Subject: Own-label pocket knife for next season

Hello,

We supply outdoor and hardware shops, and our customers keep asking for one knife for camp food, cord and kindling. We want a spring-assisted folding pocket knife with a single locking blade, 30,000 a year.

It has to disappear into a trouser pocket. Closed, it should be no longer than 135 mm and no thicker than 22 mm, including whatever hangs it from the pocket's edge, and weigh under 225 g. We need at least 80 mm of sharp edge. It must also take our 4 mm lanyard cord.

One hand must open and close it. A finger push of at most 20 N should start the blade, and the spring should finish the job however the knife is held. For the law in our markets, the shut blade must be biased towards closed, and may only open once the hand has moved the blade itself. Some buyers will still open it the old way, with the other hand.

A hard cut puts about 150 N on the middle of the edge. The blade must not fold if 100 N comes on its spine instead, as when it jams and is pulled back. With the knife shut, a finger run along the handle must not meet the edge or the point.

It will see rain, sweat and fruit juice, and will be wiped rather than washed. It should be pleasant in a bare hand in frost. Owners must be able to take up looseness and open it for cleaning with a pocket driver set.

We are aiming at a works cost of 9 euros. Our own cutlery works will make it. Its presses take stainless strip up to 5 mm thick, and assembly is by hand, on benches without riveting machines.

Please send us a proposal.

Regards,
Purchasing, camping range

---

## What the hand and the cut ask for

All positions are from the pivot, with x towards the butt and y towards the back.

- **Cutting:** 150 N at mid-edge, 66 mm from the pivot, gives 9.9 Nm. It pushes the blade further open, onto a stop.
- **Spine load:** 100 N at the same place gives 6.6 Nm, which tries to fold the blade, so the lock carries it.
- **Shut:** the spring must pull towards closed, then change sides once a finger has turned the blade.
- **Length:** the edge starts about 10 mm beyond the nose, so that the tang has room for a stop, a lock and a finger notch. An 89 mm edge then puts the tip at x = 105 mm. With 5 mm of butt beyond it and 11 mm of nose, the closed knife is 121 mm.

## Choosing the spring, the lock and the covers

| Choice | Option | Result |
|---|---|---|
| Spring | Coil round the pivot | For 120 mJ over 95° it starts at about 145 Nmm towards open. There is no closing bias. Rejected |
| | **Wire bow on a crank in the tang** | Passes dead centre, so one spring holds shut and throws open |
| Lock | Rocker along the back | Adds rocker, pin and spring, and takes the space where the wire's tail bears. Rejected on cost |
| | Push button | Adds a plunger and its spring. Rejected on cost |
| | **Leaf cut from a liner** | Adds no piece except a ball, and the thumb of the same hand frees it |
| Covers | Steel, full length | The middle adds 1,260 mm² × 4 mm × 2 × 0.0077 g/mm³ = 78 g where wood adds 8 g. The knife reaches 270 g. Rejected |
| | Wood, full length | With the 2.2 mm spring pocket and a 1.2 mm sunk head, 1.8 mm of a 5.2 mm scale is left under part of the pivot screw's head. Rejected |
| | **Steel ends, wood between** | Steel under the pivot and at the cord, wood in the palm |

Screws hold the handle together, because the benches have no riveters and owners must open the knife.

## Getting the blade over centre before the finger loses it

A flipper on the tang stands 5.7 mm above the back and sinks flush after 38° of swing. The spring must have taken over by then, so dead centre comes at 20°. The crank is 5.6 mm long.

Shut, the wire pushes with 54 N at 2.05 mm from the pivot. That is 110 Nmm towards closed, about eight times the moment of the blade's own weight (0.35 N × 36 mm = 13 Nmm). At the flipper, 110 Nmm / 17 mm = 6.5 N. Friction and the detent bring this to an estimated 12 to 17 N.

At dead centre the wire pushes with 60 N. The tight rear loop is the worst place: it starts 11.7 mm off the line of force, and its curvature adds about 24%, so a 1.8 mm wire sees 1.24 × 60 × 11.7 / 0.573 = 1,520 MPa, about 75% of its tensile strength. Every opening and closing repeats this from slack, so the fatigue life must be worked out and proved by cycling. If it falls short, the spring needs a longer wire, which stores as much with less force and stress. The stroke is 4.4 mm and yields about 120 mJ. The tail then slides forward in its slot while the blade coasts to 175°.

## Stopping 9.9 Nm and locking 6.6 Nm

One 3 mm dowel stops the blade at both ends of its swing. Open, it acts at 10.25 mm from the pivot, so it carries 9,900 / 10.25 = 966 N. Each 1.2 mm liner takes half, at 483 / (3 × 1.2) = 134 MPa. With the cut itself added, the pivot takes about 1,000 N.

The leaf springs in behind the tang and covers 1 mm of its 2.9 mm thickness. Only its toe bears, 6 to 7.8 mm from the pivot's centre line. A spine load therefore sends 6,600 / 6.9 = 960 N along the leaf. The tang's end is a ramp, and camp food and the washers' grease will reach it. The toe bears 2.15 mm nearer the blade than the middle of the leaf's root, 54 mm behind it, and this slant takes 2.15 / 54 = 0.04 off the friction that the ramp needs. A 7° ramp would need 0.12 - 0.04 = 0.08, too close to the 0.1 or so of greased steel. The ramp is therefore 5°, which needs 0.09 - 0.04 = 0.05. On a flatter one, wear would let the leaf in too far: here 0.02 mm already moves it 0.4 mm. The leaf may stick at 5°, and the thumb must still free it when dry.

A 1.6 mm ball in the leaf drops into a hole in the shut tang as a detent.

## Thickness and mass

Blade 2.9, two washers 0.5 each and 0.1 of play fill a 4 mm gap. Two liners of 1.2 and two scales of 5.2 bring the handle to 16.8 mm. The clip stands 4.35 mm off a 4 mm bolster, which makes 20 mm overall.

Mass: bolsters 74 g, liners 46 g, blade 35 g, backspacer 25 g, the rest about 20 g. Total 200 g.

## Pieces at 30,000 a year

| Piece | Material | Process, and what it asks |
|---|---|---|
| Blade | Stainless 420, 54 HRC | Blanked, drilled and grooved soft, hardened, ground, honed. Stock on stop and lock faces |
| Lock liner | Stainless 420, spring tempered | Progressive die, leaf set, holes reamed, bores and toe ground. Room for the wheel |
| Spring liner | Stainless 430 | Progressive die, pin hole reamed. Webs no narrower than the sheet is thick |
| Backspacer | Stainless 430, 4 mm | Blanked, drilled, tapped, slotted, milled round |
| Four bolsters | Stainless 430, 4 mm | Blanked within the 5 mm press limit, milled on both faces. Round pocket corners |
| Two scales | Maple, stained black | Routed on both faces. Solid wood under screw heads |
| Pivot barrel | Stainless 304 | Headed, drilled, tapped, flatted, ground |
| Pivot screw | Stainless 304 | Headed with its socket, thread rolled |
| Washers | Phosphor bronze, 0.5 mm | Compound die |
| Assist spring | Spring steel (music wire) | Wire former, phosphated. Round bends |
| Pocket clip | Stainless 301 | Multi-slide. 4 mm bend radii |

Bought: the dowel (ISO 8734, 3 × 8), the 1.6 mm ball, and sixteen M2 button screws in two lengths with T6 sockets and locking patches.

## Clamping steel to steel

Wood shrinks, so the frame must not depend on it. Each liner is screwed to the backspacer under the scale, head on steel, and again through the rear bolster. Screws whose heads lie on wood bear on 2.8 mm of it and are run in only snug.

## Order of assembly

1. Press the ball into the leaf. Screw the lock liner to the backspacer, then fit the lower bolsters and scale.
2. Push the barrel up from below. Add stop pin, large washer, blade and small washer, with grease.
3. Lay on the spring liner, whose D-shaped hole keeps the barrel from turning, and screw it to the backspacer.
4. Hook in the spring with the blade open, where it is slack.
5. Fit the upper bolsters and scale, then the pivot screw with threadlocker, and set the play.
6. Screw on the clip and test opening and lock.

## Check against the brief

The model below still lacks a leaf strong enough for the spine load with a safe margin, and must not be released without it.

| Target | Verdict |
|---|---|
| Closed length ≤ 135 mm | Met, 121 mm |
| Thickness ≤ 22 mm with clip | Met, 20 mm |
| Mass < 225 g | Met, 200 g |
| Sharp edge ≥ 80 mm | Met, 89 mm |
| 4 mm cord | Met, 5.3 mm hole through every layer |
| One-hand opening and closing | Flipper and thumb tab provided; to be tested, as the 5° ramp may stick |
| Start ≤ 20 N | To be tested; estimate 12 to 17 N, to which the stronger leaf will add |
| Spring finishes in any position | To be tested with the stronger leaf, whose ball drags more; at risk when dry and held point up |
| Biased towards closed | Met, 110 Nmm when shut, falling to nothing at 20° |
| Two-handed opening | Met, 25 mm nail groove clear of the handle |
| 150 N cut | Liners met, 134 MPa against a yield of at least 205 for 430; stop pin met, 483 × 1.9 / 2.65 = about 350 MPa in bending against over 1,000 at 50 HRC; whole knife to be tested |
| 100 N on the spine | Missed; the leaf's root is estimated to start yielding at 7.6 Nm against 6.6. That is too close with fingers in the way, so the leaf must stand 1.5 × 6.6 = 9.9 Nm, which sends 9,900 / 6.9 = 1,435 N along it. At 54 mm long, about 10 mm wide and 1.2 mm thick, it buckles at about 970 N if its root gives like a hinge and at 2,000 N if the root is rigid, so a wider root alone may not do. Its width, thickness and length have to be worked out together, as each stiffens the thumb's push and presses the ball harder on the tang. The lock must then be tested with the ramp greased |
| Edge and point out of reach | Edge met, about 10 mm down a 4 mm slot where the back is open; tip drawn 1.7 mm inside the belly, but 0.1 mm at the closed stop moves it 0.1 × 106 / 9.5 = 1.1 mm, so that face needs a tolerance and the point a finger test |
| Rain, sweat, juice | To be tested; stainless and lacquered wood outside, bronze washers within, but the spring relies on phosphate and grease |
| Pleasant in frost | Wood in the palm; to be tested |
| Play and cleaning | Met with T6 and T10 keys; the leaflet must have the blade opened first, as the spring is under 54 N when shut |
| 9 euros | Not costed, which must be done before release; served by the lock cut from a liner, plain 420 and 430 strip, and M2 screws in only two lengths |

Weak spots:

- This is a light knife's lock, not for levering or for blows on the spine. Kindling invites both, so the pack and the leaflet must warn against them. Purchasing must still tell us whether kindling means splitting with blows; if it does, the lock has to be redesigned for that.
- Lifting the blade point up costs up to about 25 mJ of the spring's 120, so a dry knife may need a flick. The brief allows none, but at 75% of its tensile strength the wire has nothing to spare for a harder throw. The greased knife must therefore open fully point up in test, and its leaflet must ask for fresh grease on pivot and spring after each cleaning. If it stalls, greased or dry, it needs less drag or a longer wire, which stores more at the same stress.
- Nothing is sealed, so lint and juice can reach the spring. Should it rust in test, it needs a zinc-flake coat instead of phosphate.
- The clip fits one side only and covers one scale screw.

design.py (build123d, millimetres) builds the pieces and their assembly, and ends with product, the parts list, where each made piece names the folder of its shop programs. Its other words: bodies: what moves as one, the first standing still; joins: how the copies of a body hold; joints: a tree, each at 0 in the pose drawn; after: joints that move first; holds_by: the pair that keeps a setting, or hand, or load; stops: copies that meet at the end of a range; loops: pins that close a linkage; order: each copy with the way it comes from, and how far; show: about six seconds of the product at work; stands: false if it is held, hung or bolted down; along: threaded on before the wire is fixed; bends: pressed aside as the other moves; limbs: a latch, tab or flap that bends as part of its piece; yearly: how many are made in a year; spec: the ratings, loads, sizes and flows of such a product.

FILE: design.py
import math

from build123d import *


# Plates have the pivot at x = y = 0; +x runs to the butt, +y to the handle's back.
BLADE_T, WASHER_T, LINER_T, GAP = 2.9, 0.5, 1.2, 4  # thicknesses
BOLSTER_T, SCALE_T = 4, 5.2  # thicknesses

# Handle
BACK = (-8.4, 13.5), (50, 14.4), (88.6, 14.1)
NOSE, CHIN, BUTT, BELLY_R = (-11, 2.5), (-1.5, -11.2), (106.5, -18.9), 166
CORNER_R = 1.5  # the blanking die's corners
FRONT_JOINT, REAR_JOINT = ((13.8, 14), 15), ((73.4, 14), 17)  # a point on each seam, and its slant
CHAMFER, SEAM_BEVEL_W, SEAM_BEVEL_H = 1.3, 1.4, 0.35
SCALE_CROWN, SCALE_ROLL, SCALE_END_DROP, SCALE_TRIM = 2.4, 3, 1.1, 0.15
LANYARD, LANYARD_D = (101, -2.1), 5.3

# Handle screws: M2 button heads with T6 sockets
FRONT_SCREWS, SCALE_SCREWS, REAR_SCREWS = [(10.6, 9.1)], [(19.8, 9.4), (66, 3.3)], [(83.5, -5.9)]
COLLARS = FRONT_SCREWS + REAR_SCREWS  # the liners are tapped in drawn collars under steel, and flat under wood
COVER_SCREWS = COLLARS + SCALE_SCREWS
UPPER_FRAME = [(44, 10.5), (93.3, 9.1)]  # these end in the backspacer
LOWER_FRAME = [(39.5, 10.5), (88.5, 10.2)]  # staggered, so that each screw has a hole of its own
UPPER_LINER_SCREW, LOWER_LINER_SCREW = (29.5, 10.5), (34, 10.5)  # under the scales, these clamp liner to backspacer, steel on steel
SCREW_D, SCREW_PITCH, SHORT, LONG = 2, 0.4, 4, 7
SCREW_HEAD_D, SCREW_HEAD_H, SCREW_SOCKET_D, SCREW_SOCKET_DEPTH = 3.8, 1.2, 1.8, 0.9
SCREW_CLEAR, SCREW_BORE, SCREW_SEAT = 2.2, 4.2, 2.8
COLLAR_H, ROOM_D, ROOM_DEPTH = 0.8, 3.5, 1.2  # the bolsters' blind holes take collars and stop pin
HEAD_ROOM = 1.5  # in each scale, over the liner's screw

# Pivot: an M3 screw with a T10 socket in a barrel
PIVOT_HEAD_D, PIVOT_HEAD_H, PIVOT_CHAMFER, PIVOT_BORE = 7.7, 1.2, 0.5, 8
SOCKET_D, SOCKET_DEPTH = 2.8, 1.4
PIVOT_D, PIVOT_PLAY, PIVOT_CLEAR = 5, 0.03, 5.1
PIVOT_THREAD, PIVOT_PITCH, PIVOT_SCREW_L, PILOT_L = 3, 0.5, 6, 0.6
BARREL_L, BARREL_TAP, BARREL_DRILL, BARREL_LEAD = 9.3, 5.5, 7.5, 0.2  # it ends under the spring
FLAT_Y, FLAT_L, FLAT_PLAY = 2.1, 1.7, 0.1  # the barrel's flat
SMALL_WASHER_D, LARGE_WASHER_D = 8.4, 10

# Stop pin, ISO 8734, and the swing that it allows
PIN, SWING = Vector(-3, 10.7), 175
PIN_D, PIN_L, PIN_LEAD, PIN_BORE = 3, 8, 0.5, 3.02  # it slips into the liners, and the bolsters shut it in

# Blade
SPINE_MID, PEAK, POINT_MID = (25, -18.1), (43.4, -21.2), (70, -17.2)
TIP, TIP_HEADING = (105, -16.4), 125
EDGE_ARCS = [(35, 41), (150, 9), (920, 2.5)]  # radius and angle of the edge's arcs
SHOULDER_SLANT, SHOULDER_L, SHOULDER_R = 12, 2.4, 0.6
FLIPPER_SLANT, FLIPPER_L, FLIPPER_REAR = 16, 7.3, (6.5, 17)
TANG_R, CHOIL_R, CHOIL_DROP = 9.3, 3, 12.5
BEVEL_W, EDGE_T, HONE_ANGLE, HONE_PAST = 12.5, 0.5, 20, 0.02  # each side is honed past the middle, to a sharp edge
SWEDGE_W, SWEDGE_ANGLE = 1.8, 30
GROOVE, GROOVE_ANGLE, GROOVE_L, GROOVE_W = (27, -14.9), -9.6, 25, 2.3
GROOVE_DEPTH, GROOVE_R = 0.7, 0.6  # the nail groove is milled, with a flat floor and round corners

# Liner lock and detent
LEAF_END, LEAF_ROOT, LEAF_TOP, SLIT_END, SLIT_W = 5, 59, 3, 62, 1.5
TOE_Y, TOE_RELIEF, TOE_GAP = -6, 0.8, 2.6  # only the leaf's toe, far from the pivot, bears on the tang; the gap lets a wheel grind it
WINDOW_X, BELLY_STRIP, SLIT_STRIP, WINDOW_R = 48, 3, 1.5, 1.2  # a window at its root softens the leaf; the belly strip carries the closing load
LEAF_SET = 3.3  # degrees toward the blade: free, the leaf would cross nearly the whole tang
LOCK_DEPTH, RAMP_ANGLE = 1, 5  # how far the leaf enters behind the tang, and the ramp that it wedges on
TAB, NOTCH_D, NOTCHES = [(LEAF_END, -8), (LEAF_END, -10.8), (19, -8.2), (25, -5)], 1.5, 4  # for the thumb
BALL, BALL_D, BALL_SEAT_D, DETENT_D = (7.9, -1.5), 1.6, 1.57, 1.1  # the ball is pressed in flush with the leaf's back

# Assist spring
WIRE_D, HOOK_R = 1.8, 2.2
WIRE_LIFT, FRONT_HOOK_L, TAIL_HOOK_L = 1.1, 5.3, 3.7
CRANK_R, CRANK_ANGLE, CRANK_HOLE_D = 5.6, 29, 1.9  # closed, the crank stands 20 degrees past dead centre
SPRING_BENDS = [((42, 0.6), 30, 2), ((73, -3), 40, -15.5), ((100, 7.2), 3.5, 0)]  # knee, bow and loop: corner, radius, degrees more when free
TAIL, TAIL_TRAVEL = Vector(69, 11.2), 11
CRANK_SLOT_W, SLOT_W, SLOT_DEPTH = 3.2, 2.2, 1.8
POCKET = [(-6.8, -1.8), (-4.2, -6.8), (2, -6.8), (36, -4.1), (70, -4.7), (88, -2.2), (92, 6), (88.6, 12.6), (56.8, 12.6), (56.8, 9),
          (62, 9), (70, 6.5), (70, 1.8), (63.5, 0.3), (42, 1.9), (3.3, 4.1), (4.3, -1.5)]  # it leaves lands under the pivot's head and the rear scale screw
POCKET_DEPTH, POCKET_R = 2.2, 1.6

# Backspacer and pocket clip
SPACER, SPACER_R = [(26, 20), (26, 7.5), (74, 7.5), (90, 1), (109, -17), (115, 20)], 10  # it closes the butt behind the point
CLIP_T, CLIP_W, CLIP_R, CLIP_CORNER_R = 1, 8, 4, 3
CLIP_AT, CLIP_HOLES = (97, 2.5), (4, 9)
CLIP_BASE, CLIP_RISER, CLIP_LIP = 13, 3, 4  # lengths
CLIP_RISE, CLIP_FALL, CLIP_FLARE, CLIP_PRELOAD = 35, 3, 25, 4  # angles


def polar(r, angle):
    return Vector(r, 0).rotate(Axis.Z, angle)


def cos(angle):
    return math.cos(math.radians(angle))


def sin(angle):
    return math.sin(math.radians(angle))


def tan(angle):
    return math.tan(math.radians(angle))


ON, UNDER = (Align.CENTER, Align.CENTER, Align.MIN), (Align.CENTER, Align.CENTER, Align.MAX)
CRANK = polar(CRANK_R, CRANK_ANGLE)
PIVOT_SEAT = BOLSTER_T - PIVOT_HEAD_H
BEVEL_ANGLE = math.degrees(math.atan((BLADE_T - EDGE_T) / 2 / BEVEL_W))
SIDE_GAP = (GAP - BLADE_T) / 2
BALL_SINK = (BALL_D - math.sqrt(BALL_D**2 - DETENT_D**2)) / 2
LEAF_REST = math.degrees((SIDE_GAP + LINER_T - BALL_D + BALL_SINK) / (LEAF_ROOT - BALL[0]))  # closed, with the ball in its hole
LEAF_ASIDE = -math.degrees(BALL_SINK / (LEAF_ROOT - BALL[0]))  # from there, with the ball on the tang
LOCK_ANGLE = math.degrees((SIDE_GAP + LOCK_DEPTH) / (LEAF_ROOT - LEAF_END)) - LEAF_REST  # from there, locked
LOCK_X = LEAF_ROOT - (LEAF_ROOT - LEAF_END) * cos(LOCK_ANGLE) + (LINER_T / 2 + (LEAF_ROOT - LEAF_END) * tan(LEAF_REST)) * sin(LOCK_ANGLE)  # where the toe meets the ramp
LEAF_BOX = (LEAF_END - SLIT_W / 8, -15), (LEAF_ROOT, LEAF_TOP + SLIT_W / 8)
SPACER_THREADS = UPPER_FRAME + LOWER_FRAME + [UPPER_LINER_SCREW, LOWER_LINER_SCREW]
RAMP_TOP = LOCK_X + (BLADE_T - LOCK_DEPTH) * tan(RAMP_ANGLE)
CLIP_MID_R = CLIP_R + CLIP_T / 2
CLIP_LIFT = 2 * CLIP_MID_R * (1 - cos(CLIP_RISE)) + CLIP_RISER * sin(CLIP_RISE)
CLIP_ARM = (CLIP_LIFT - 2 * CLIP_MID_R * (1 - cos(CLIP_FALL)) - (SCALE_T - BOLSTER_T)) / sin(CLIP_FALL)  # it ends on the scale
CLIP_RUNS = [(CLIP_BASE, CLIP_RISE), (CLIP_RISER, -CLIP_RISE - CLIP_FALL), (CLIP_ARM, CLIP_FALL + CLIP_FLARE)]  # straight, then bend
CLIP_SCREWS = [(CLIP_AT[0] - x, CLIP_AT[1]) for x in CLIP_HOLES]
OUTER = GAP / 2 + LINER_T  # from the middle plane to a liner's outer face
MID = CLIP_T + CLIP_LIFT + BOLSTER_T + OUTER  # height of the middle plane


def near(shapes, *points):
    """Of these vertices or edges, the one nearest to each point."""
    return [shapes.sort_by_distance(point)[0] for point in points]


def seam(joint):
    """The upright plane of a seam between bolster and scale; its normal points to the butt."""
    at, slant = joint
    return Plane(at, x_dir=polar(1, slant + 90), z_dir=polar(1, slant))


def handle_outline():
    with BuildSketch() as outline:
        with BuildLine():
            back = ThreePointArc(BACK)
            TangentArc(BACK[2], BUTT, tangent=back % 1)
            RadiusArc(CHIN, BUTT, BELLY_R)
            TangentArc(NOSE, CHIN, tangent=(0, -1))
            TangentArc(NOSE, BACK[0], tangent=(0, 1))
        make_face()
        fillet(near(outline.vertices(), BACK[0], CHIN, BUTT), CORNER_R)
    return outline.sketch


def spring_pocket():
    with BuildSketch() as pocket:
        Polygon(POCKET, align=None)
        fillet(pocket.vertices(), POCKET_R)
    return pocket.sketch


def tail_slot(longer=0):
    """Closed, the spring's tail bears on the rear end in the backspacer; once the spring is spent, it slides forward."""
    with BuildSketch() as slot:
        with Locations(TAIL + (WIRE_D / 2 + longer, 0)):
            SlotOverall(TAIL_TRAVEL + SLOT_W + longer, SLOT_W, align=(Align.MAX, Align.CENTER))
    return slot.sketch


def six_lobes(across):
    with BuildSketch() as socket:
        Circle(across / 2)
        with PolarLocations(0.58 * across, 6):
            Circle(0.215 * across, mode=Mode.SUBTRACT)
    return socket.sketch


def cutting_edge():
    """From the tip to the plunge line."""
    with BuildLine() as edge:
        at, heading = TIP, polar(1, TIP_HEADING)
        for radius, angle in EDGE_ARCS:
            arc = JernArc(at, heading, radius, angle)
            at, heading = arc @ 1, arc % 1
    return edge.wire()


def clip_point():
    return Wire(Edge.make_three_point_arc(PEAK, POINT_MID, TIP))


def run_out(line, before, after=0):
    """A line drawn on along its end tangents."""
    with BuildLine() as longer:
        Line(line @ 0 - (line % 0) * before, line @ 0)
        add(line)
        if after:
            Line(line @ 1, line @ 1 + (line % 1) * after)
    return longer.wire()


# Each bevel: the line that it follows, its height there, its angle and its width
BEVELS = [(run_out(cutting_edge(), 2), EDGE_T / 2, BEVEL_ANGLE, BEVEL_W + 1),
          (run_out(cutting_edge(), 2), -HONE_PAST, HONE_ANGLE, 2),
          (run_out(clip_point(), 8, 2), BLADE_T / 2 - SWEDGE_W * tan(SWEDGE_ANGLE), SWEDGE_ANGLE, SWEDGE_W + 1)]


def stop_points(stock=0):
    """Open, the shoulder of the spine lies on the stop pin; closed, the flipper's front flank does."""
    return PIN.rotate(Axis.Z, SWING) + polar(PIN_D / 2 - stock, -SHOULDER_SLANT), PIN + polar(PIN_D / 2 - stock, -FLIPPER_SLANT)


def blade_outline(stock=0):
    """With stock for grinding on the two stop faces and the lock face."""
    shoulder, flank = stop_points(stock)
    up_shoulder, up_flank = polar(1, 90 - SHOULDER_SLANT), polar(1, 90 - FLIPPER_SLANT)
    heel, edge = shoulder - up_shoulder * SHOULDER_L, cutting_edge()
    with BuildSketch() as outline:
        with BuildLine():
            ThreePointArc(heel, SPINE_MID, PEAK)
            add([clip_point(), edge])
            flipper = TangentArc(flank + up_flank * FLIPPER_L, FLIPPER_REAR, tangent=up_flank)
            choil = flipper @ 1 + (flipper % 1) * CHOIL_DROP
            Polyline(edge @ 1, choil, FLIPPER_REAR)
            Polyline(flipper @ 0, flank - up_flank * 4, shoulder + up_shoulder * 4, heel)
        make_face()
        Circle(TANG_R)
        with Locations(Rot(Z=SWING) * Pos(RAMP_TOP + stock, 0)):
            Rectangle(TANG_R, 2 * TANG_R, align=(Align.MIN, Align.CENTER), mode=Mode.SUBTRACT)
        fillet(near(outline.vertices(), shoulder + up_shoulder * 2, flank - up_flank * 2, PEAK), PIN_D / 2)
        fillet(near(outline.vertices(), choil), CHOIL_R)
        fillet(near(outline.vertices(), heel), SHOULDER_R)
    return outline.sketch


def nail_groove():
    with BuildSketch() as groove:
        with Locations(GROOVE):
            RectangleRounded(GROOVE_L, GROOVE_W, GROOVE_R, rotation=GROOVE_ANGLE)
    return groove.sketch


def make_blade():
    with BuildPart() as blade:
        extrude(blade_outline(), BLADE_T / 2, dir=(0, 0, 1))
        for line, height, angle, width in BEVELS:
            with BuildSketch(Plane(line @ 0, x_dir=(line % 0).rotate(Axis.Z, 90), z_dir=line % 0)):
                Polygon((-1, height - tan(angle)), (width, height + width * tan(angle)), (width, BLADE_T), (-1, BLADE_T), align=None)
            sweep(path=line, mode=Mode.SUBTRACT)
        mirror(about=Plane.XY)
        with BuildSketch(Plane.XZ.rotated((0, 0, SWING))):  # lock ramp
            Polygon((RAMP_TOP, BLADE_T / 2), (RAMP_TOP - BLADE_T * tan(RAMP_ANGLE), -BLADE_T / 2), (RAMP_TOP, -BLADE_T / 2), align=None)
        extrude(amount=TANG_R, both=True, mode=Mode.SUBTRACT)
        extrude(Pos(Z=BLADE_T / 2) * nail_groove(), -GROOVE_DEPTH, mode=Mode.SUBTRACT)
        for at, d in ((0, 0), PIVOT_D), (CRANK, CRANK_HOLE_D), (BALL, DETENT_D):
            with Locations(at):
                Hole(d / 2)
    return blade.part


def d_hole():
    """It keeps the barrel from turning."""
    with BuildSketch() as hole:
        Circle(PIVOT_D / 2 + PIVOT_PLAY)
        split(bisect_by=Plane.XZ.offset(-FLAT_Y - FLAT_PLAY))
    return hole.sketch


def spring_slots():
    """An arc for the front hook, and the tail's slot with room for the bend of its hook."""
    with BuildSketch() as slots:
        with BuildLine(mode=Mode.PRIVATE) as track:
            CenterArc((0, 0), CRANK_R, CRANK_ANGLE + 5, -SWING - 10)
        SlotArc(track.edge(), CRANK_SLOT_W)
        add(tail_slot(WIRE_D / 2))
    return slots.sketch


def leaf_slit():
    front, mouth, step = LEAF_END + TOE_RELIEF, TAB[1][1] - 1, TOE_Y + SLIT_W
    with BuildSketch() as slit:
        Polygon((LEAF_END, mouth), (LEAF_END, TOE_Y), (front, step), (front, LEAF_TOP), (SLIT_END, LEAF_TOP), (SLIT_END, LEAF_TOP + SLIT_W),
                (front - SLIT_W, LEAF_TOP + SLIT_W), (front - SLIT_W, step + SLIT_W), (LEAF_END - TOE_GAP, step), (LEAF_END - TOE_GAP, mouth), align=None)
        fillet(slit.vertices(), 0.45 * SLIT_W)
    return slit.sketch


def leaf_window():
    with BuildSketch() as window:
        add(handle_outline())
        offset(amount=-BELLY_STRIP)
        with Locations((WINDOW_X, LEAF_TOP - SLIT_STRIP)):
            Rectangle(SLIT_END - WINDOW_X, 15, align=(Align.MIN, Align.MAX), mode=Mode.INTERSECT)
        fillet(window.vertices(), WINDOW_R)
    return window.sketch


def lock_liner_outline():
    with BuildSketch() as outline:
        add(handle_outline())
        Polygon(TAB, align=None)
        fillet(near(outline.vertices(), *TAB[1:3]), NOTCH_D / 2)
        grip = Edge.make_line(*TAB[1:3])
        with Locations([grip @ ((n + 1) / (NOTCHES + 1)) - (0, NOTCH_D / 6) for n in range(NOTCHES)]):
            Circle(NOTCH_D / 2, mode=Mode.SUBTRACT)
    return outline.sketch


def liner(outline, slots, outer_face, frame_screws, holes=()):
    with BuildPart() as plate:
        with BuildSketch():
            add(outline)
            add(slots, mode=Mode.SUBTRACT)
        extrude(amount=LINER_T)
        with Locations((0, 0, outer_face)), Locations(COLLARS):
            Cylinder((SCREW_D + LINER_T) / 2, 2 * COLLAR_H)
        for at, d in [(LANYARD, LANYARD_D), (PIN, PIN_BORE), (COVER_SCREWS, SCREW_D), (frame_screws, SCREW_CLEAR), *holes]:
            with Locations(at):
                Hole(d / 2)
    return plate.part


def make_spring_liner():
    return liner(handle_outline(), [d_hole(), spring_slots()], LINER_T, UPPER_FRAME + [UPPER_LINER_SCREW])


def make_lock_liner():
    """The leaf is set toward the blade; the closed tang holds it back to LEAF_REST degrees."""
    flat = liner(lock_liner_outline(), [leaf_slit(), leaf_window()], 0, LOWER_FRAME + [LOWER_LINER_SCREW], [((0, 0), PIVOT_D), (BALL, BALL_SEAT_D)])
    zone = Pos(LEAF_BOX[0]) * Box(*(Vector(LEAF_BOX[1]) - LEAF_BOX[0] + (0, 0, 2 * LINER_T)), align=Align.MIN)
    with BuildPart() as plate:
        extrude((flat & zone).faces().sort_by(Axis.Z)[0], 2 * LINER_T, dir=(0, 0, 1))
        for z, keep in (0, Keep.TOP), (LINER_T, Keep.BOTTOM):
            split(bisect_by=Plane((LEAF_ROOT, 0, z)).rotated((0, LEAF_REST, 0)), keep=keep)
        add(flat - zone)
    return plate.part


def backspacer_outline():
    with BuildSketch() as outline:
        Polygon(SPACER, align=None)
        fillet(near(outline.vertices(), *SPACER[2:4]), SPACER_R)
        add(handle_outline(), mode=Mode.INTERSECT)
        fillet(near(outline.vertices(), SPACER[0], SPACER[1], SPACER[4]), GAP / 2)
    return outline.sketch


def make_backspacer():
    with BuildPart() as spacer:
        extrude(backspacer_outline(), GAP, dir=(0, 0, 1))
        extrude(Pos(Z=GAP) * tail_slot(), -SLOT_DEPTH, mode=Mode.SUBTRACT)
        with Locations(SPACER_THREADS):
            Hole(SCREW_D / 2)
        with Locations(LANYARD):
            Hole(LANYARD_D / 2)
    return spacer.part


def cover(body, screws, rooms, room_d=ROOM_D, room_depth=ROOM_DEPTH):
    """A bolster or scale that lies on z = 0, counterbored from outside, with blind holes in its inner face."""
    with BuildPart() as piece:
        add(body)
        with Locations((0, 0, 2 * SCREW_SEAT)), Locations(screws):
            CounterBoreHole(SCREW_CLEAR / 2, SCREW_BORE / 2, SCREW_SEAT)
        with Locations(rooms):
            Hole(room_d / 2, room_depth)
    return piece.part


def bolster(joint, keep):
    with BuildPart() as plate:
        extrude(handle_outline(), BOLSTER_T, dir=(0, 0, 1))
        chamfer(plate.edges().group_by(Axis.Z)[-1], CHAMFER)
        split(bisect_by=seam(joint), keep=keep)
        face = plate.faces().sort_by(Axis.Z)[-1]
        chamfer(face.edges().filter_by(GeomType.LINE), SEAM_BEVEL_W, SEAM_BEVEL_H, reference=face)
    return plate.part


def front_bolster():
    with BuildPart() as plate:
        add(cover(bolster(FRONT_JOINT, Keep.BOTTOM), FRONT_SCREWS, FRONT_SCREWS + [PIN]))
        with Locations((0, 0, BOLSTER_T)):
            CounterBoreHole(PIVOT_CLEAR / 2, PIVOT_BORE / 2, PIVOT_HEAD_H)
    return plate.part


def rear_bolster(frame_screw, tapped=()):
    with BuildPart() as plate:
        add(cover(bolster(REAR_JOINT, Keep.TOP), REAR_SCREWS + [frame_screw], REAR_SCREWS))
        for at, d in [(LANYARD, LANYARD_D), *[(at, SCREW_D) for at in tapped]]:
            with Locations(at):
                Hole(d / 2)
    return plate.part

def scale_dome(rows=13):
    """A pillow from seam to seam, a little wider than the handle: full in the middle, falling to the bolsters."""
    (front, front_slant), (rear, rear_slant) = FRONT_JOINT, REAR_JOINT
    rim = handle_outline().wire()
    with BuildPart() as dome:
        for u in [n / (rows - 1) for n in range(rows)]:
            plane = seam((Vector(front) * (1 - u) + Vector(rear) * u, front_slant * (1 - u) + rear_slant * u))
            belly, back = sorted(plane.to_local_coords(Vector(end)).X for end in rim.intersect(plane))
            belly, back, top = belly - SCALE_TRIM, back + SCALE_TRIM, SCALE_T - SCALE_END_DROP * (2 * u - 1) ** 6
            with BuildSketch(plane):
                with BuildLine():
                    crown = Bezier((belly, top - SCALE_CROWN), *[(x, top + SCALE_CROWN / 15) for x in (belly, belly + SCALE_ROLL, back - SCALE_ROLL, back)],
                                   (back, top - SCALE_CROWN))
                    Polyline(crown @ 1, (back, -1), (belly, -1), crown @ 0)
                make_face()
        loft()
    return dome.part


def wood_scale(frame_screw, liner_screw):
    with BuildPart() as wood:
        extrude(handle_outline(), SCALE_T + 1, dir=(0, 0, 1))
        add(scale_dome(), mode=Mode.INTERSECT)
    return cover(wood.part, SCALE_SCREWS + [frame_screw], [liner_screw], SCREW_BORE, HEAD_ROOM)


def pocketed(body):
    """The upper covers shut the greased spring in."""
    with BuildPart() as piece:
        add(body)
        extrude(spring_pocket(), POCKET_DEPTH, dir=(0, 0, 1), mode=Mode.SUBTRACT)
    return piece.part


def make_upper_front_bolster():
    return pocketed(front_bolster())


def make_upper_scale():
    return pocketed(wood_scale(UPPER_FRAME[0], UPPER_LINER_SCREW))


def make_upper_rear_bolster():
    return pocketed(rear_bolster(UPPER_FRAME[1]))


# The lower covers have the upper ones' outer shape; they back the lock leaf and have threads for the clip
def make_lower_front_bolster():
    return mirror(front_bolster(), Plane.XY)

def make_lower_scale():
    return mirror(wood_scale(LOWER_FRAME[0], LOWER_LINER_SCREW), Plane.XY)


def make_lower_rear_bolster():
    return mirror(rear_bolster(LOWER_FRAME[1], CLIP_SCREWS), Plane.XY)


def make_pivot_barrel():
    with BuildPart() as barrel:
        Cylinder(PIVOT_HEAD_D / 2, PIVOT_HEAD_H, align=UNDER)
        chamfer(barrel.edges().sort_by(Axis.Z)[0], PIVOT_CHAMFER)
        Cylinder((PIVOT_D - PIVOT_PLAY) / 2, BARREL_L, align=ON)
        chamfer(barrel.edges().sort_by(Axis.Z)[-1], BARREL_LEAD)
        with Locations((0, 0, BARREL_L)):
            CounterBoreHole((PIVOT_THREAD - PIVOT_PITCH) / 2, PIVOT_THREAD / 2, BARREL_TAP, BARREL_DRILL)
        with Locations((0, FLAT_Y, BARREL_L)):
            Box(PIVOT_D, 1, FLAT_L, align=(Align.CENTER, Align.MIN, Align.MAX), mode=Mode.SUBTRACT)
    return barrel.part


def make_pivot_screw():
    with BuildPart() as screw:
        Cylinder(PIVOT_HEAD_D / 2, PIVOT_HEAD_H, align=ON)
        chamfer(screw.edges().sort_by(Axis.Z)[-1], PIVOT_CHAMFER)
        for d, length in (PIVOT_D, PILOT_L), (PIVOT_THREAD, PIVOT_SCREW_L):  # the pilot centres the bolster
            Cylinder(d / 2, length, align=UNDER)
        extrude(Pos(Z=PIVOT_HEAD_H) * six_lobes(SOCKET_D), -SOCKET_DEPTH, mode=Mode.SUBTRACT)
    return screw.part


def washer(d):
    with BuildPart() as ring:
        Cylinder(d / 2, WASHER_T, align=ON)
        Hole(PIVOT_CLEAR / 2)
    return ring.part


def make_small_washer():
    return washer(SMALL_WASHER_D)


def make_large_washer():
    return washer(LARGE_WASHER_D)


SPRING_PATH = [CRANK - (0, 0, FRONT_HOOK_L), CRANK, *[Vector(corner) for corner, _, _ in SPRING_BENDS], TAIL, TAIL - (0, 0, TAIL_HOOK_L)]
SPRING_RADII = [HOOK_R, *[radius for _, radius, _ in SPRING_BENDS], HOOK_R]


def make_assist_spring():
    """Music wire. It pushes its ends apart with 54 N to hold the blade shut and 60 N at dead centre, then gives it 120 mJ up to 95 degrees."""
    # Its legs bow a little under this load, and are drawn straight
    with BuildPart() as spring:
        with BuildLine() as path:
            FilletPolyline(SPRING_PATH, radius=SPRING_RADII)
        with BuildSketch(Plane(SPRING_PATH[0])):
            Circle(WIRE_D / 2)
        sweep(path=path.wire())
    return spring.part


def make_pocket_clip():
    """Its arm is bent CLIP_PRELOAD degrees further than it sits, and presses on the lower scale."""
    with BuildPart() as clip:
        with BuildLine(Plane.XZ) as side:
            at, heading = (0, CLIP_T / 2), 0
            for length, angle in CLIP_RUNS:
                straight = PolarLine(at, length, heading)
                at, heading = JernArc(straight @ 1, straight % 1, CLIP_MID_R, angle) @ 1, heading + angle
            PolarLine(at, CLIP_LIP, heading)
        with BuildSketch(Plane.YZ):
            Rectangle(CLIP_W, CLIP_T, align=(Align.CENTER, Align.MIN))
        sweep(path=side.wire())
        corners = clip.edges().filter_by(lambda edge: abs(edge.length - CLIP_T) < 1e-6).sort_by(Axis.X)
        fillet(corners[:2] + corners[-2:], CLIP_CORNER_R)
        with Locations([(x, 0) for x in CLIP_HOLES]):
            Hole(SCREW_CLEAR / 2)
    return clip.part


def button_screw(length):
    with BuildPart() as screw:
        with BuildSketch(Plane.XZ):
            with BuildLine():
                dome = RadiusArc((SCREW_HEAD_D / 2, 0.3), (1.1, SCREW_HEAD_H), -1.8)
                Polyline(dome @ 1, (0, SCREW_HEAD_H), (0, -length), (SCREW_D / 2, -length), (SCREW_D / 2, 0), (SCREW_HEAD_D / 2, 0), dome @ 0)
            make_face()
        revolve()
        extrude(Pos(Z=SCREW_HEAD_H) * six_lobes(SCREW_SOCKET_D), -SCREW_SOCKET_DEPTH, mode=Mode.SUBTRACT)
    return screw.part


def make_short_screw():
    return button_screw(SHORT)


def make_long_screw():
    return button_screw(LONG)


def make_stop_pin():
    with BuildPart() as pin:
        with Locations((0, 0, PIN_LEAD)):
            Cylinder(PIN_D / 2, PIN_L - PIN_LEAD, align=ON)
        fillet(pin.edges().sort_by(Axis.Z)[-1], 0.08 * PIN_D)
        Cone(PIN_D / 2 - PIN_LEAD * tan(15), PIN_D / 2, PIN_LEAD, align=ON)
    return pin.part


def make_detent_ball():
    with BuildPart() as ball:
        Sphere(BALL_D / 2)
    return ball.part


def above(at, z):
    return Location(Vector(at) + (0, 0, MID + z))


def below(at, z):
    """The same on the lower side, turned over."""
    return above(at, -z) * Rot(Y=180)


if __name__ == "__main__":
    short_screw, long_screw, pivot = make_short_screw(), make_long_screw(), (0, 0)
    assembly = Compound(children=[
        above(pivot, -OUTER) * make_lock_liner(),  # Lock liner-1
        above(pivot, GAP / 2) * make_spring_liner(),  # Spring liner-1
        above(pivot, -GAP / 2) * make_backspacer(),  # Backspacer-1
        above(pivot, 0) * make_blade(),  # Blade-1
        above(pivot, OUTER) * make_upper_front_bolster(),  # Upper front bolster-1
        above(pivot, OUTER) * make_upper_scale(),  # Upper scale-1
        above(pivot, OUTER) * make_upper_rear_bolster(),  # Upper rear bolster-1
        above(pivot, -OUTER) * make_lower_front_bolster(),  # Lower front bolster-1
        above(pivot, -OUTER) * make_lower_scale(),  # Lower scale-1
        above(pivot, -OUTER) * make_lower_rear_bolster(),  # Lower rear bolster-1
        above(pivot, -OUTER - PIVOT_SEAT) * make_pivot_barrel(),  # Pivot barrel-1
        above(pivot, OUTER + PIVOT_SEAT) * make_pivot_screw(),  # Pivot screw-1
        above(pivot, GAP / 2 - WASHER_T) * make_small_washer(),  # Small washer-1
        above(pivot, -GAP / 2) * make_large_washer(),  # Large washer-1
        above(pivot, OUTER + WIRE_LIFT) * make_assist_spring(),  # Assist spring-1
        above(PIN, -PIN_L / 2) * make_stop_pin(),  # Stop pin-1
        above(BALL, BALL_SINK - (BLADE_T + BALL_D) / 2) * make_detent_ball(),  # Detent ball-1
        below(CLIP_AT, OUTER + BOLSTER_T) * make_pocket_clip(),  # Pocket clip-1
        *[side(at, OUTER + SCREW_SEAT) * short_screw for side in (below, above) for at in COVER_SCREWS],  # Short screw
        *[below(at, OUTER + BOLSTER_T + CLIP_T) * short_screw for at in CLIP_SCREWS],  # Short screw
        *[side(at, OUTER) * short_screw for side, at in ((below, LOWER_LINER_SCREW), (above, UPPER_LINER_SCREW))],  # Short screw
        *[side(at, OUTER + SCREW_SEAT) * long_screw for side, places in ((below, LOWER_FRAME), (above, UPPER_FRAME)) for at in places],  # Long screw
    ])


def made(name, material, finish, **more):
    return {name: {"folder": name.lower().replace(" ", "_"), "material": material, "finish": finish, **more}}


def thread(male, d, pitch, top, bottom):
    return [{"male": male, "d": d, "pitch": pitch, "from": [0, 0, top], "to": [0, 0, bottom]}]


def bought_screw(length):
    return {"bought": f"button head screw M2x{length}, six-lobe T6, stainless A2, with locking patch", "material": "stainless steel 304", "finish": "stainless steel",
            "threads": thread(True, SCREW_D, SCREW_PITCH, 0, -length)}


def put(way, *copies, travel=15):
    return {"put": list(copies), "from": [0, 0, way], "travel": travel}


def numbered(name, first, last):
    return [f"{name}-{n}" for n in range(first, last + 1)]


STEEL, WOOD = "stainless steel", "#14222a paint"  # the wood is stained black and lacquered
product = {
    "name": "Spring-assisted folding pocket knife",
    "yearly": 30000,
    "pieces": {
        **made("Blade", "stainless steel 420", STEEL),
        **made("Lock liner", "stainless steel 420", STEEL),
        **made("Spring liner", "stainless steel 430", STEEL),
        **made("Backspacer", "stainless steel 430", STEEL),
        **made("Upper front bolster", "stainless steel 430", STEEL),
        **made("Lower front bolster", "stainless steel 430", STEEL),
        **made("Upper rear bolster", "stainless steel 430", STEEL),
        **made("Lower rear bolster", "stainless steel 430", STEEL),
        **made("Upper scale", "maple", WOOD),
        **made("Lower scale", "maple", WOOD),
        **made("Pivot barrel", "stainless steel 304", STEEL, threads=thread(False, PIVOT_THREAD, PIVOT_PITCH, BARREL_L, BARREL_L - BARREL_TAP)),
        **made("Pivot screw", "stainless steel 304", STEEL, threads=thread(True, PIVOT_THREAD, PIVOT_PITCH, -PILOT_L - PIVOT_PITCH, -PIVOT_SCREW_L)),
        **made("Small washer", "phosphor bronze", "bronze"),
        **made("Large washer", "phosphor bronze", "bronze"),
        **made("Assist spring", "spring steel", "blackened steel", flexible=True),
        **made("Pocket clip", "stainless spring steel 301", STEEL, flexible=True),
        "Stop pin": {"bought": "hardened dowel pin 3 m6 x 8, martensitic stainless C1, ISO 8734", "material": "hardened stainless steel, 50 HRC", "finish": "ground steel", "grams": 0.44},
        "Detent ball": {"bought": f"BALL {BALL_D}", "material": "hardened stainless steel 440C"},
        "Short screw": bought_screw(SHORT),
        "Long screw": bought_screw(LONG),
    },
    "bodies": {"handle": [], "blade": ["Blade-1"], "spring": ["Assist spring-1"]},
    "joins": [["Detent ball-1", "Lock liner-1", "press"],
              ["Pivot screw-1", "Pivot barrel-1", "glue"]],  # threadlocker, which a T10 key breaks to set the play again
    "joints": [
        # No hand moves the leaf to open: the tang cams the ball out of its hole. Shut, the spring holds the blade too; open, the leaf does
        {"name": "open", "type": "hinge", "on": "handle", "moves": "blade", "at": [0, 0, MID], "axis": [0, 0, -1], "range": [0, SWING],
         "after": {"lock": LEAF_ASIDE}, "holds_by": ["Detent ball-1", "Blade-1"]},
        {"name": "crank", "type": "hinge", "on": "blade", "moves": "spring", "at": [CRANK.X, CRANK.Y, MID], "axis": [0, 0, 1]},
    ],
    "loops": [{"between": ["handle", "spring"], "type": "slot", "at": [TAIL.X, TAIL.Y, MID + GAP / 2], "axis": [0, 0, 1], "along": [1, 0, 0]}],
    "bends": [["Assist spring-1", "Spring liner-1"], ["Assist spring-1", "Backspacer-1"]],
    "stops": [{"joint": "open", "at": at, "between": ["Blade-1", "Stop pin-1"]} for at in (0, SWING)]
             + [{"joint": "lock", "at": LOCK_ANGLE, "between": ["lock", "Blade-1"]}],
    "limbs": [{"name": "lock", "of": "Lock liner-1", "box": [[*LEAF_BOX[0], -1], [*LEAF_BOX[1], LINER_T + 1]],
               "at": [LEAF_ROOT, LEAF_TOP, LINER_T / 2], "axis": [0, 1, 0], "range": [-LEAF_REST, LOCK_ANGLE], "after": {"open": SWING}, "with": ["Detent ball-1"]}],
    "order": [
        put(1, "Lock liner-1"),
        put(1, "Detent ball-1", "Backspacer-1"),
        put(-1, "Short screw-11", "Lower front bolster-1", "Lower rear bolster-1"),
        put(-1, "Lower scale-1"),
        put(-1, *numbered("Short screw", 1, 4), *numbered("Long screw", 1, 2)),
        put(-1, "Pivot barrel-1", travel=20),
        put(1, "Stop pin-1", "Large washer-1"),
        put(1, "Blade-1"),
        put(1, "Small washer-1"),
        put(1, "Spring liner-1"),
        put(1, "Short screw-12"),
        put(1, "Assist spring-1"),  # it is hooked in slack, with the blade open, and loaded by folding the finished knife
        put(1, "Upper front bolster-1", "Upper rear bolster-1"),
        put(1, "Upper scale-1"),
        put(1, *numbered("Short screw", 5, 8), *numbered("Long screw", 3, 4)),
        put(1, "Pivot screw-1"),
        put(-1, "Pocket clip-1"),
        put(-1, *numbered("Short screw", 9, 10)),
    ],
    "show": [{"move": {"lock": LEAF_ASIDE}, "seconds": 0.2}, {"move": {"open": 28}, "seconds": 0.8}, {"move": {"open": SWING}, "seconds": 0.6},
             {"move": {"lock": LOCK_ANGLE}, "seconds": 0.2}, {"move": {"open": SWING}, "seconds": 1.2}, {"move": {"lock": LEAF_ASIDE}, "seconds": 0.6},
             {"move": {"open": 12}, "seconds": 2}, {"move": {"open": 0}, "seconds": 0.3}, {"move": {"lock": 0}, "seconds": 0.1}],
    "stands": False,
    "spec": {"size": [121, None, None], "grams": 200,
             "loads": [{"joint": "open", "newton_metres": 0.35},  # a finger on the flipper
                       {"on": "Blade-1", "newtons": 150, "way": [0, 1, 0], "at": [*POINT_MID, MID]}]},
}
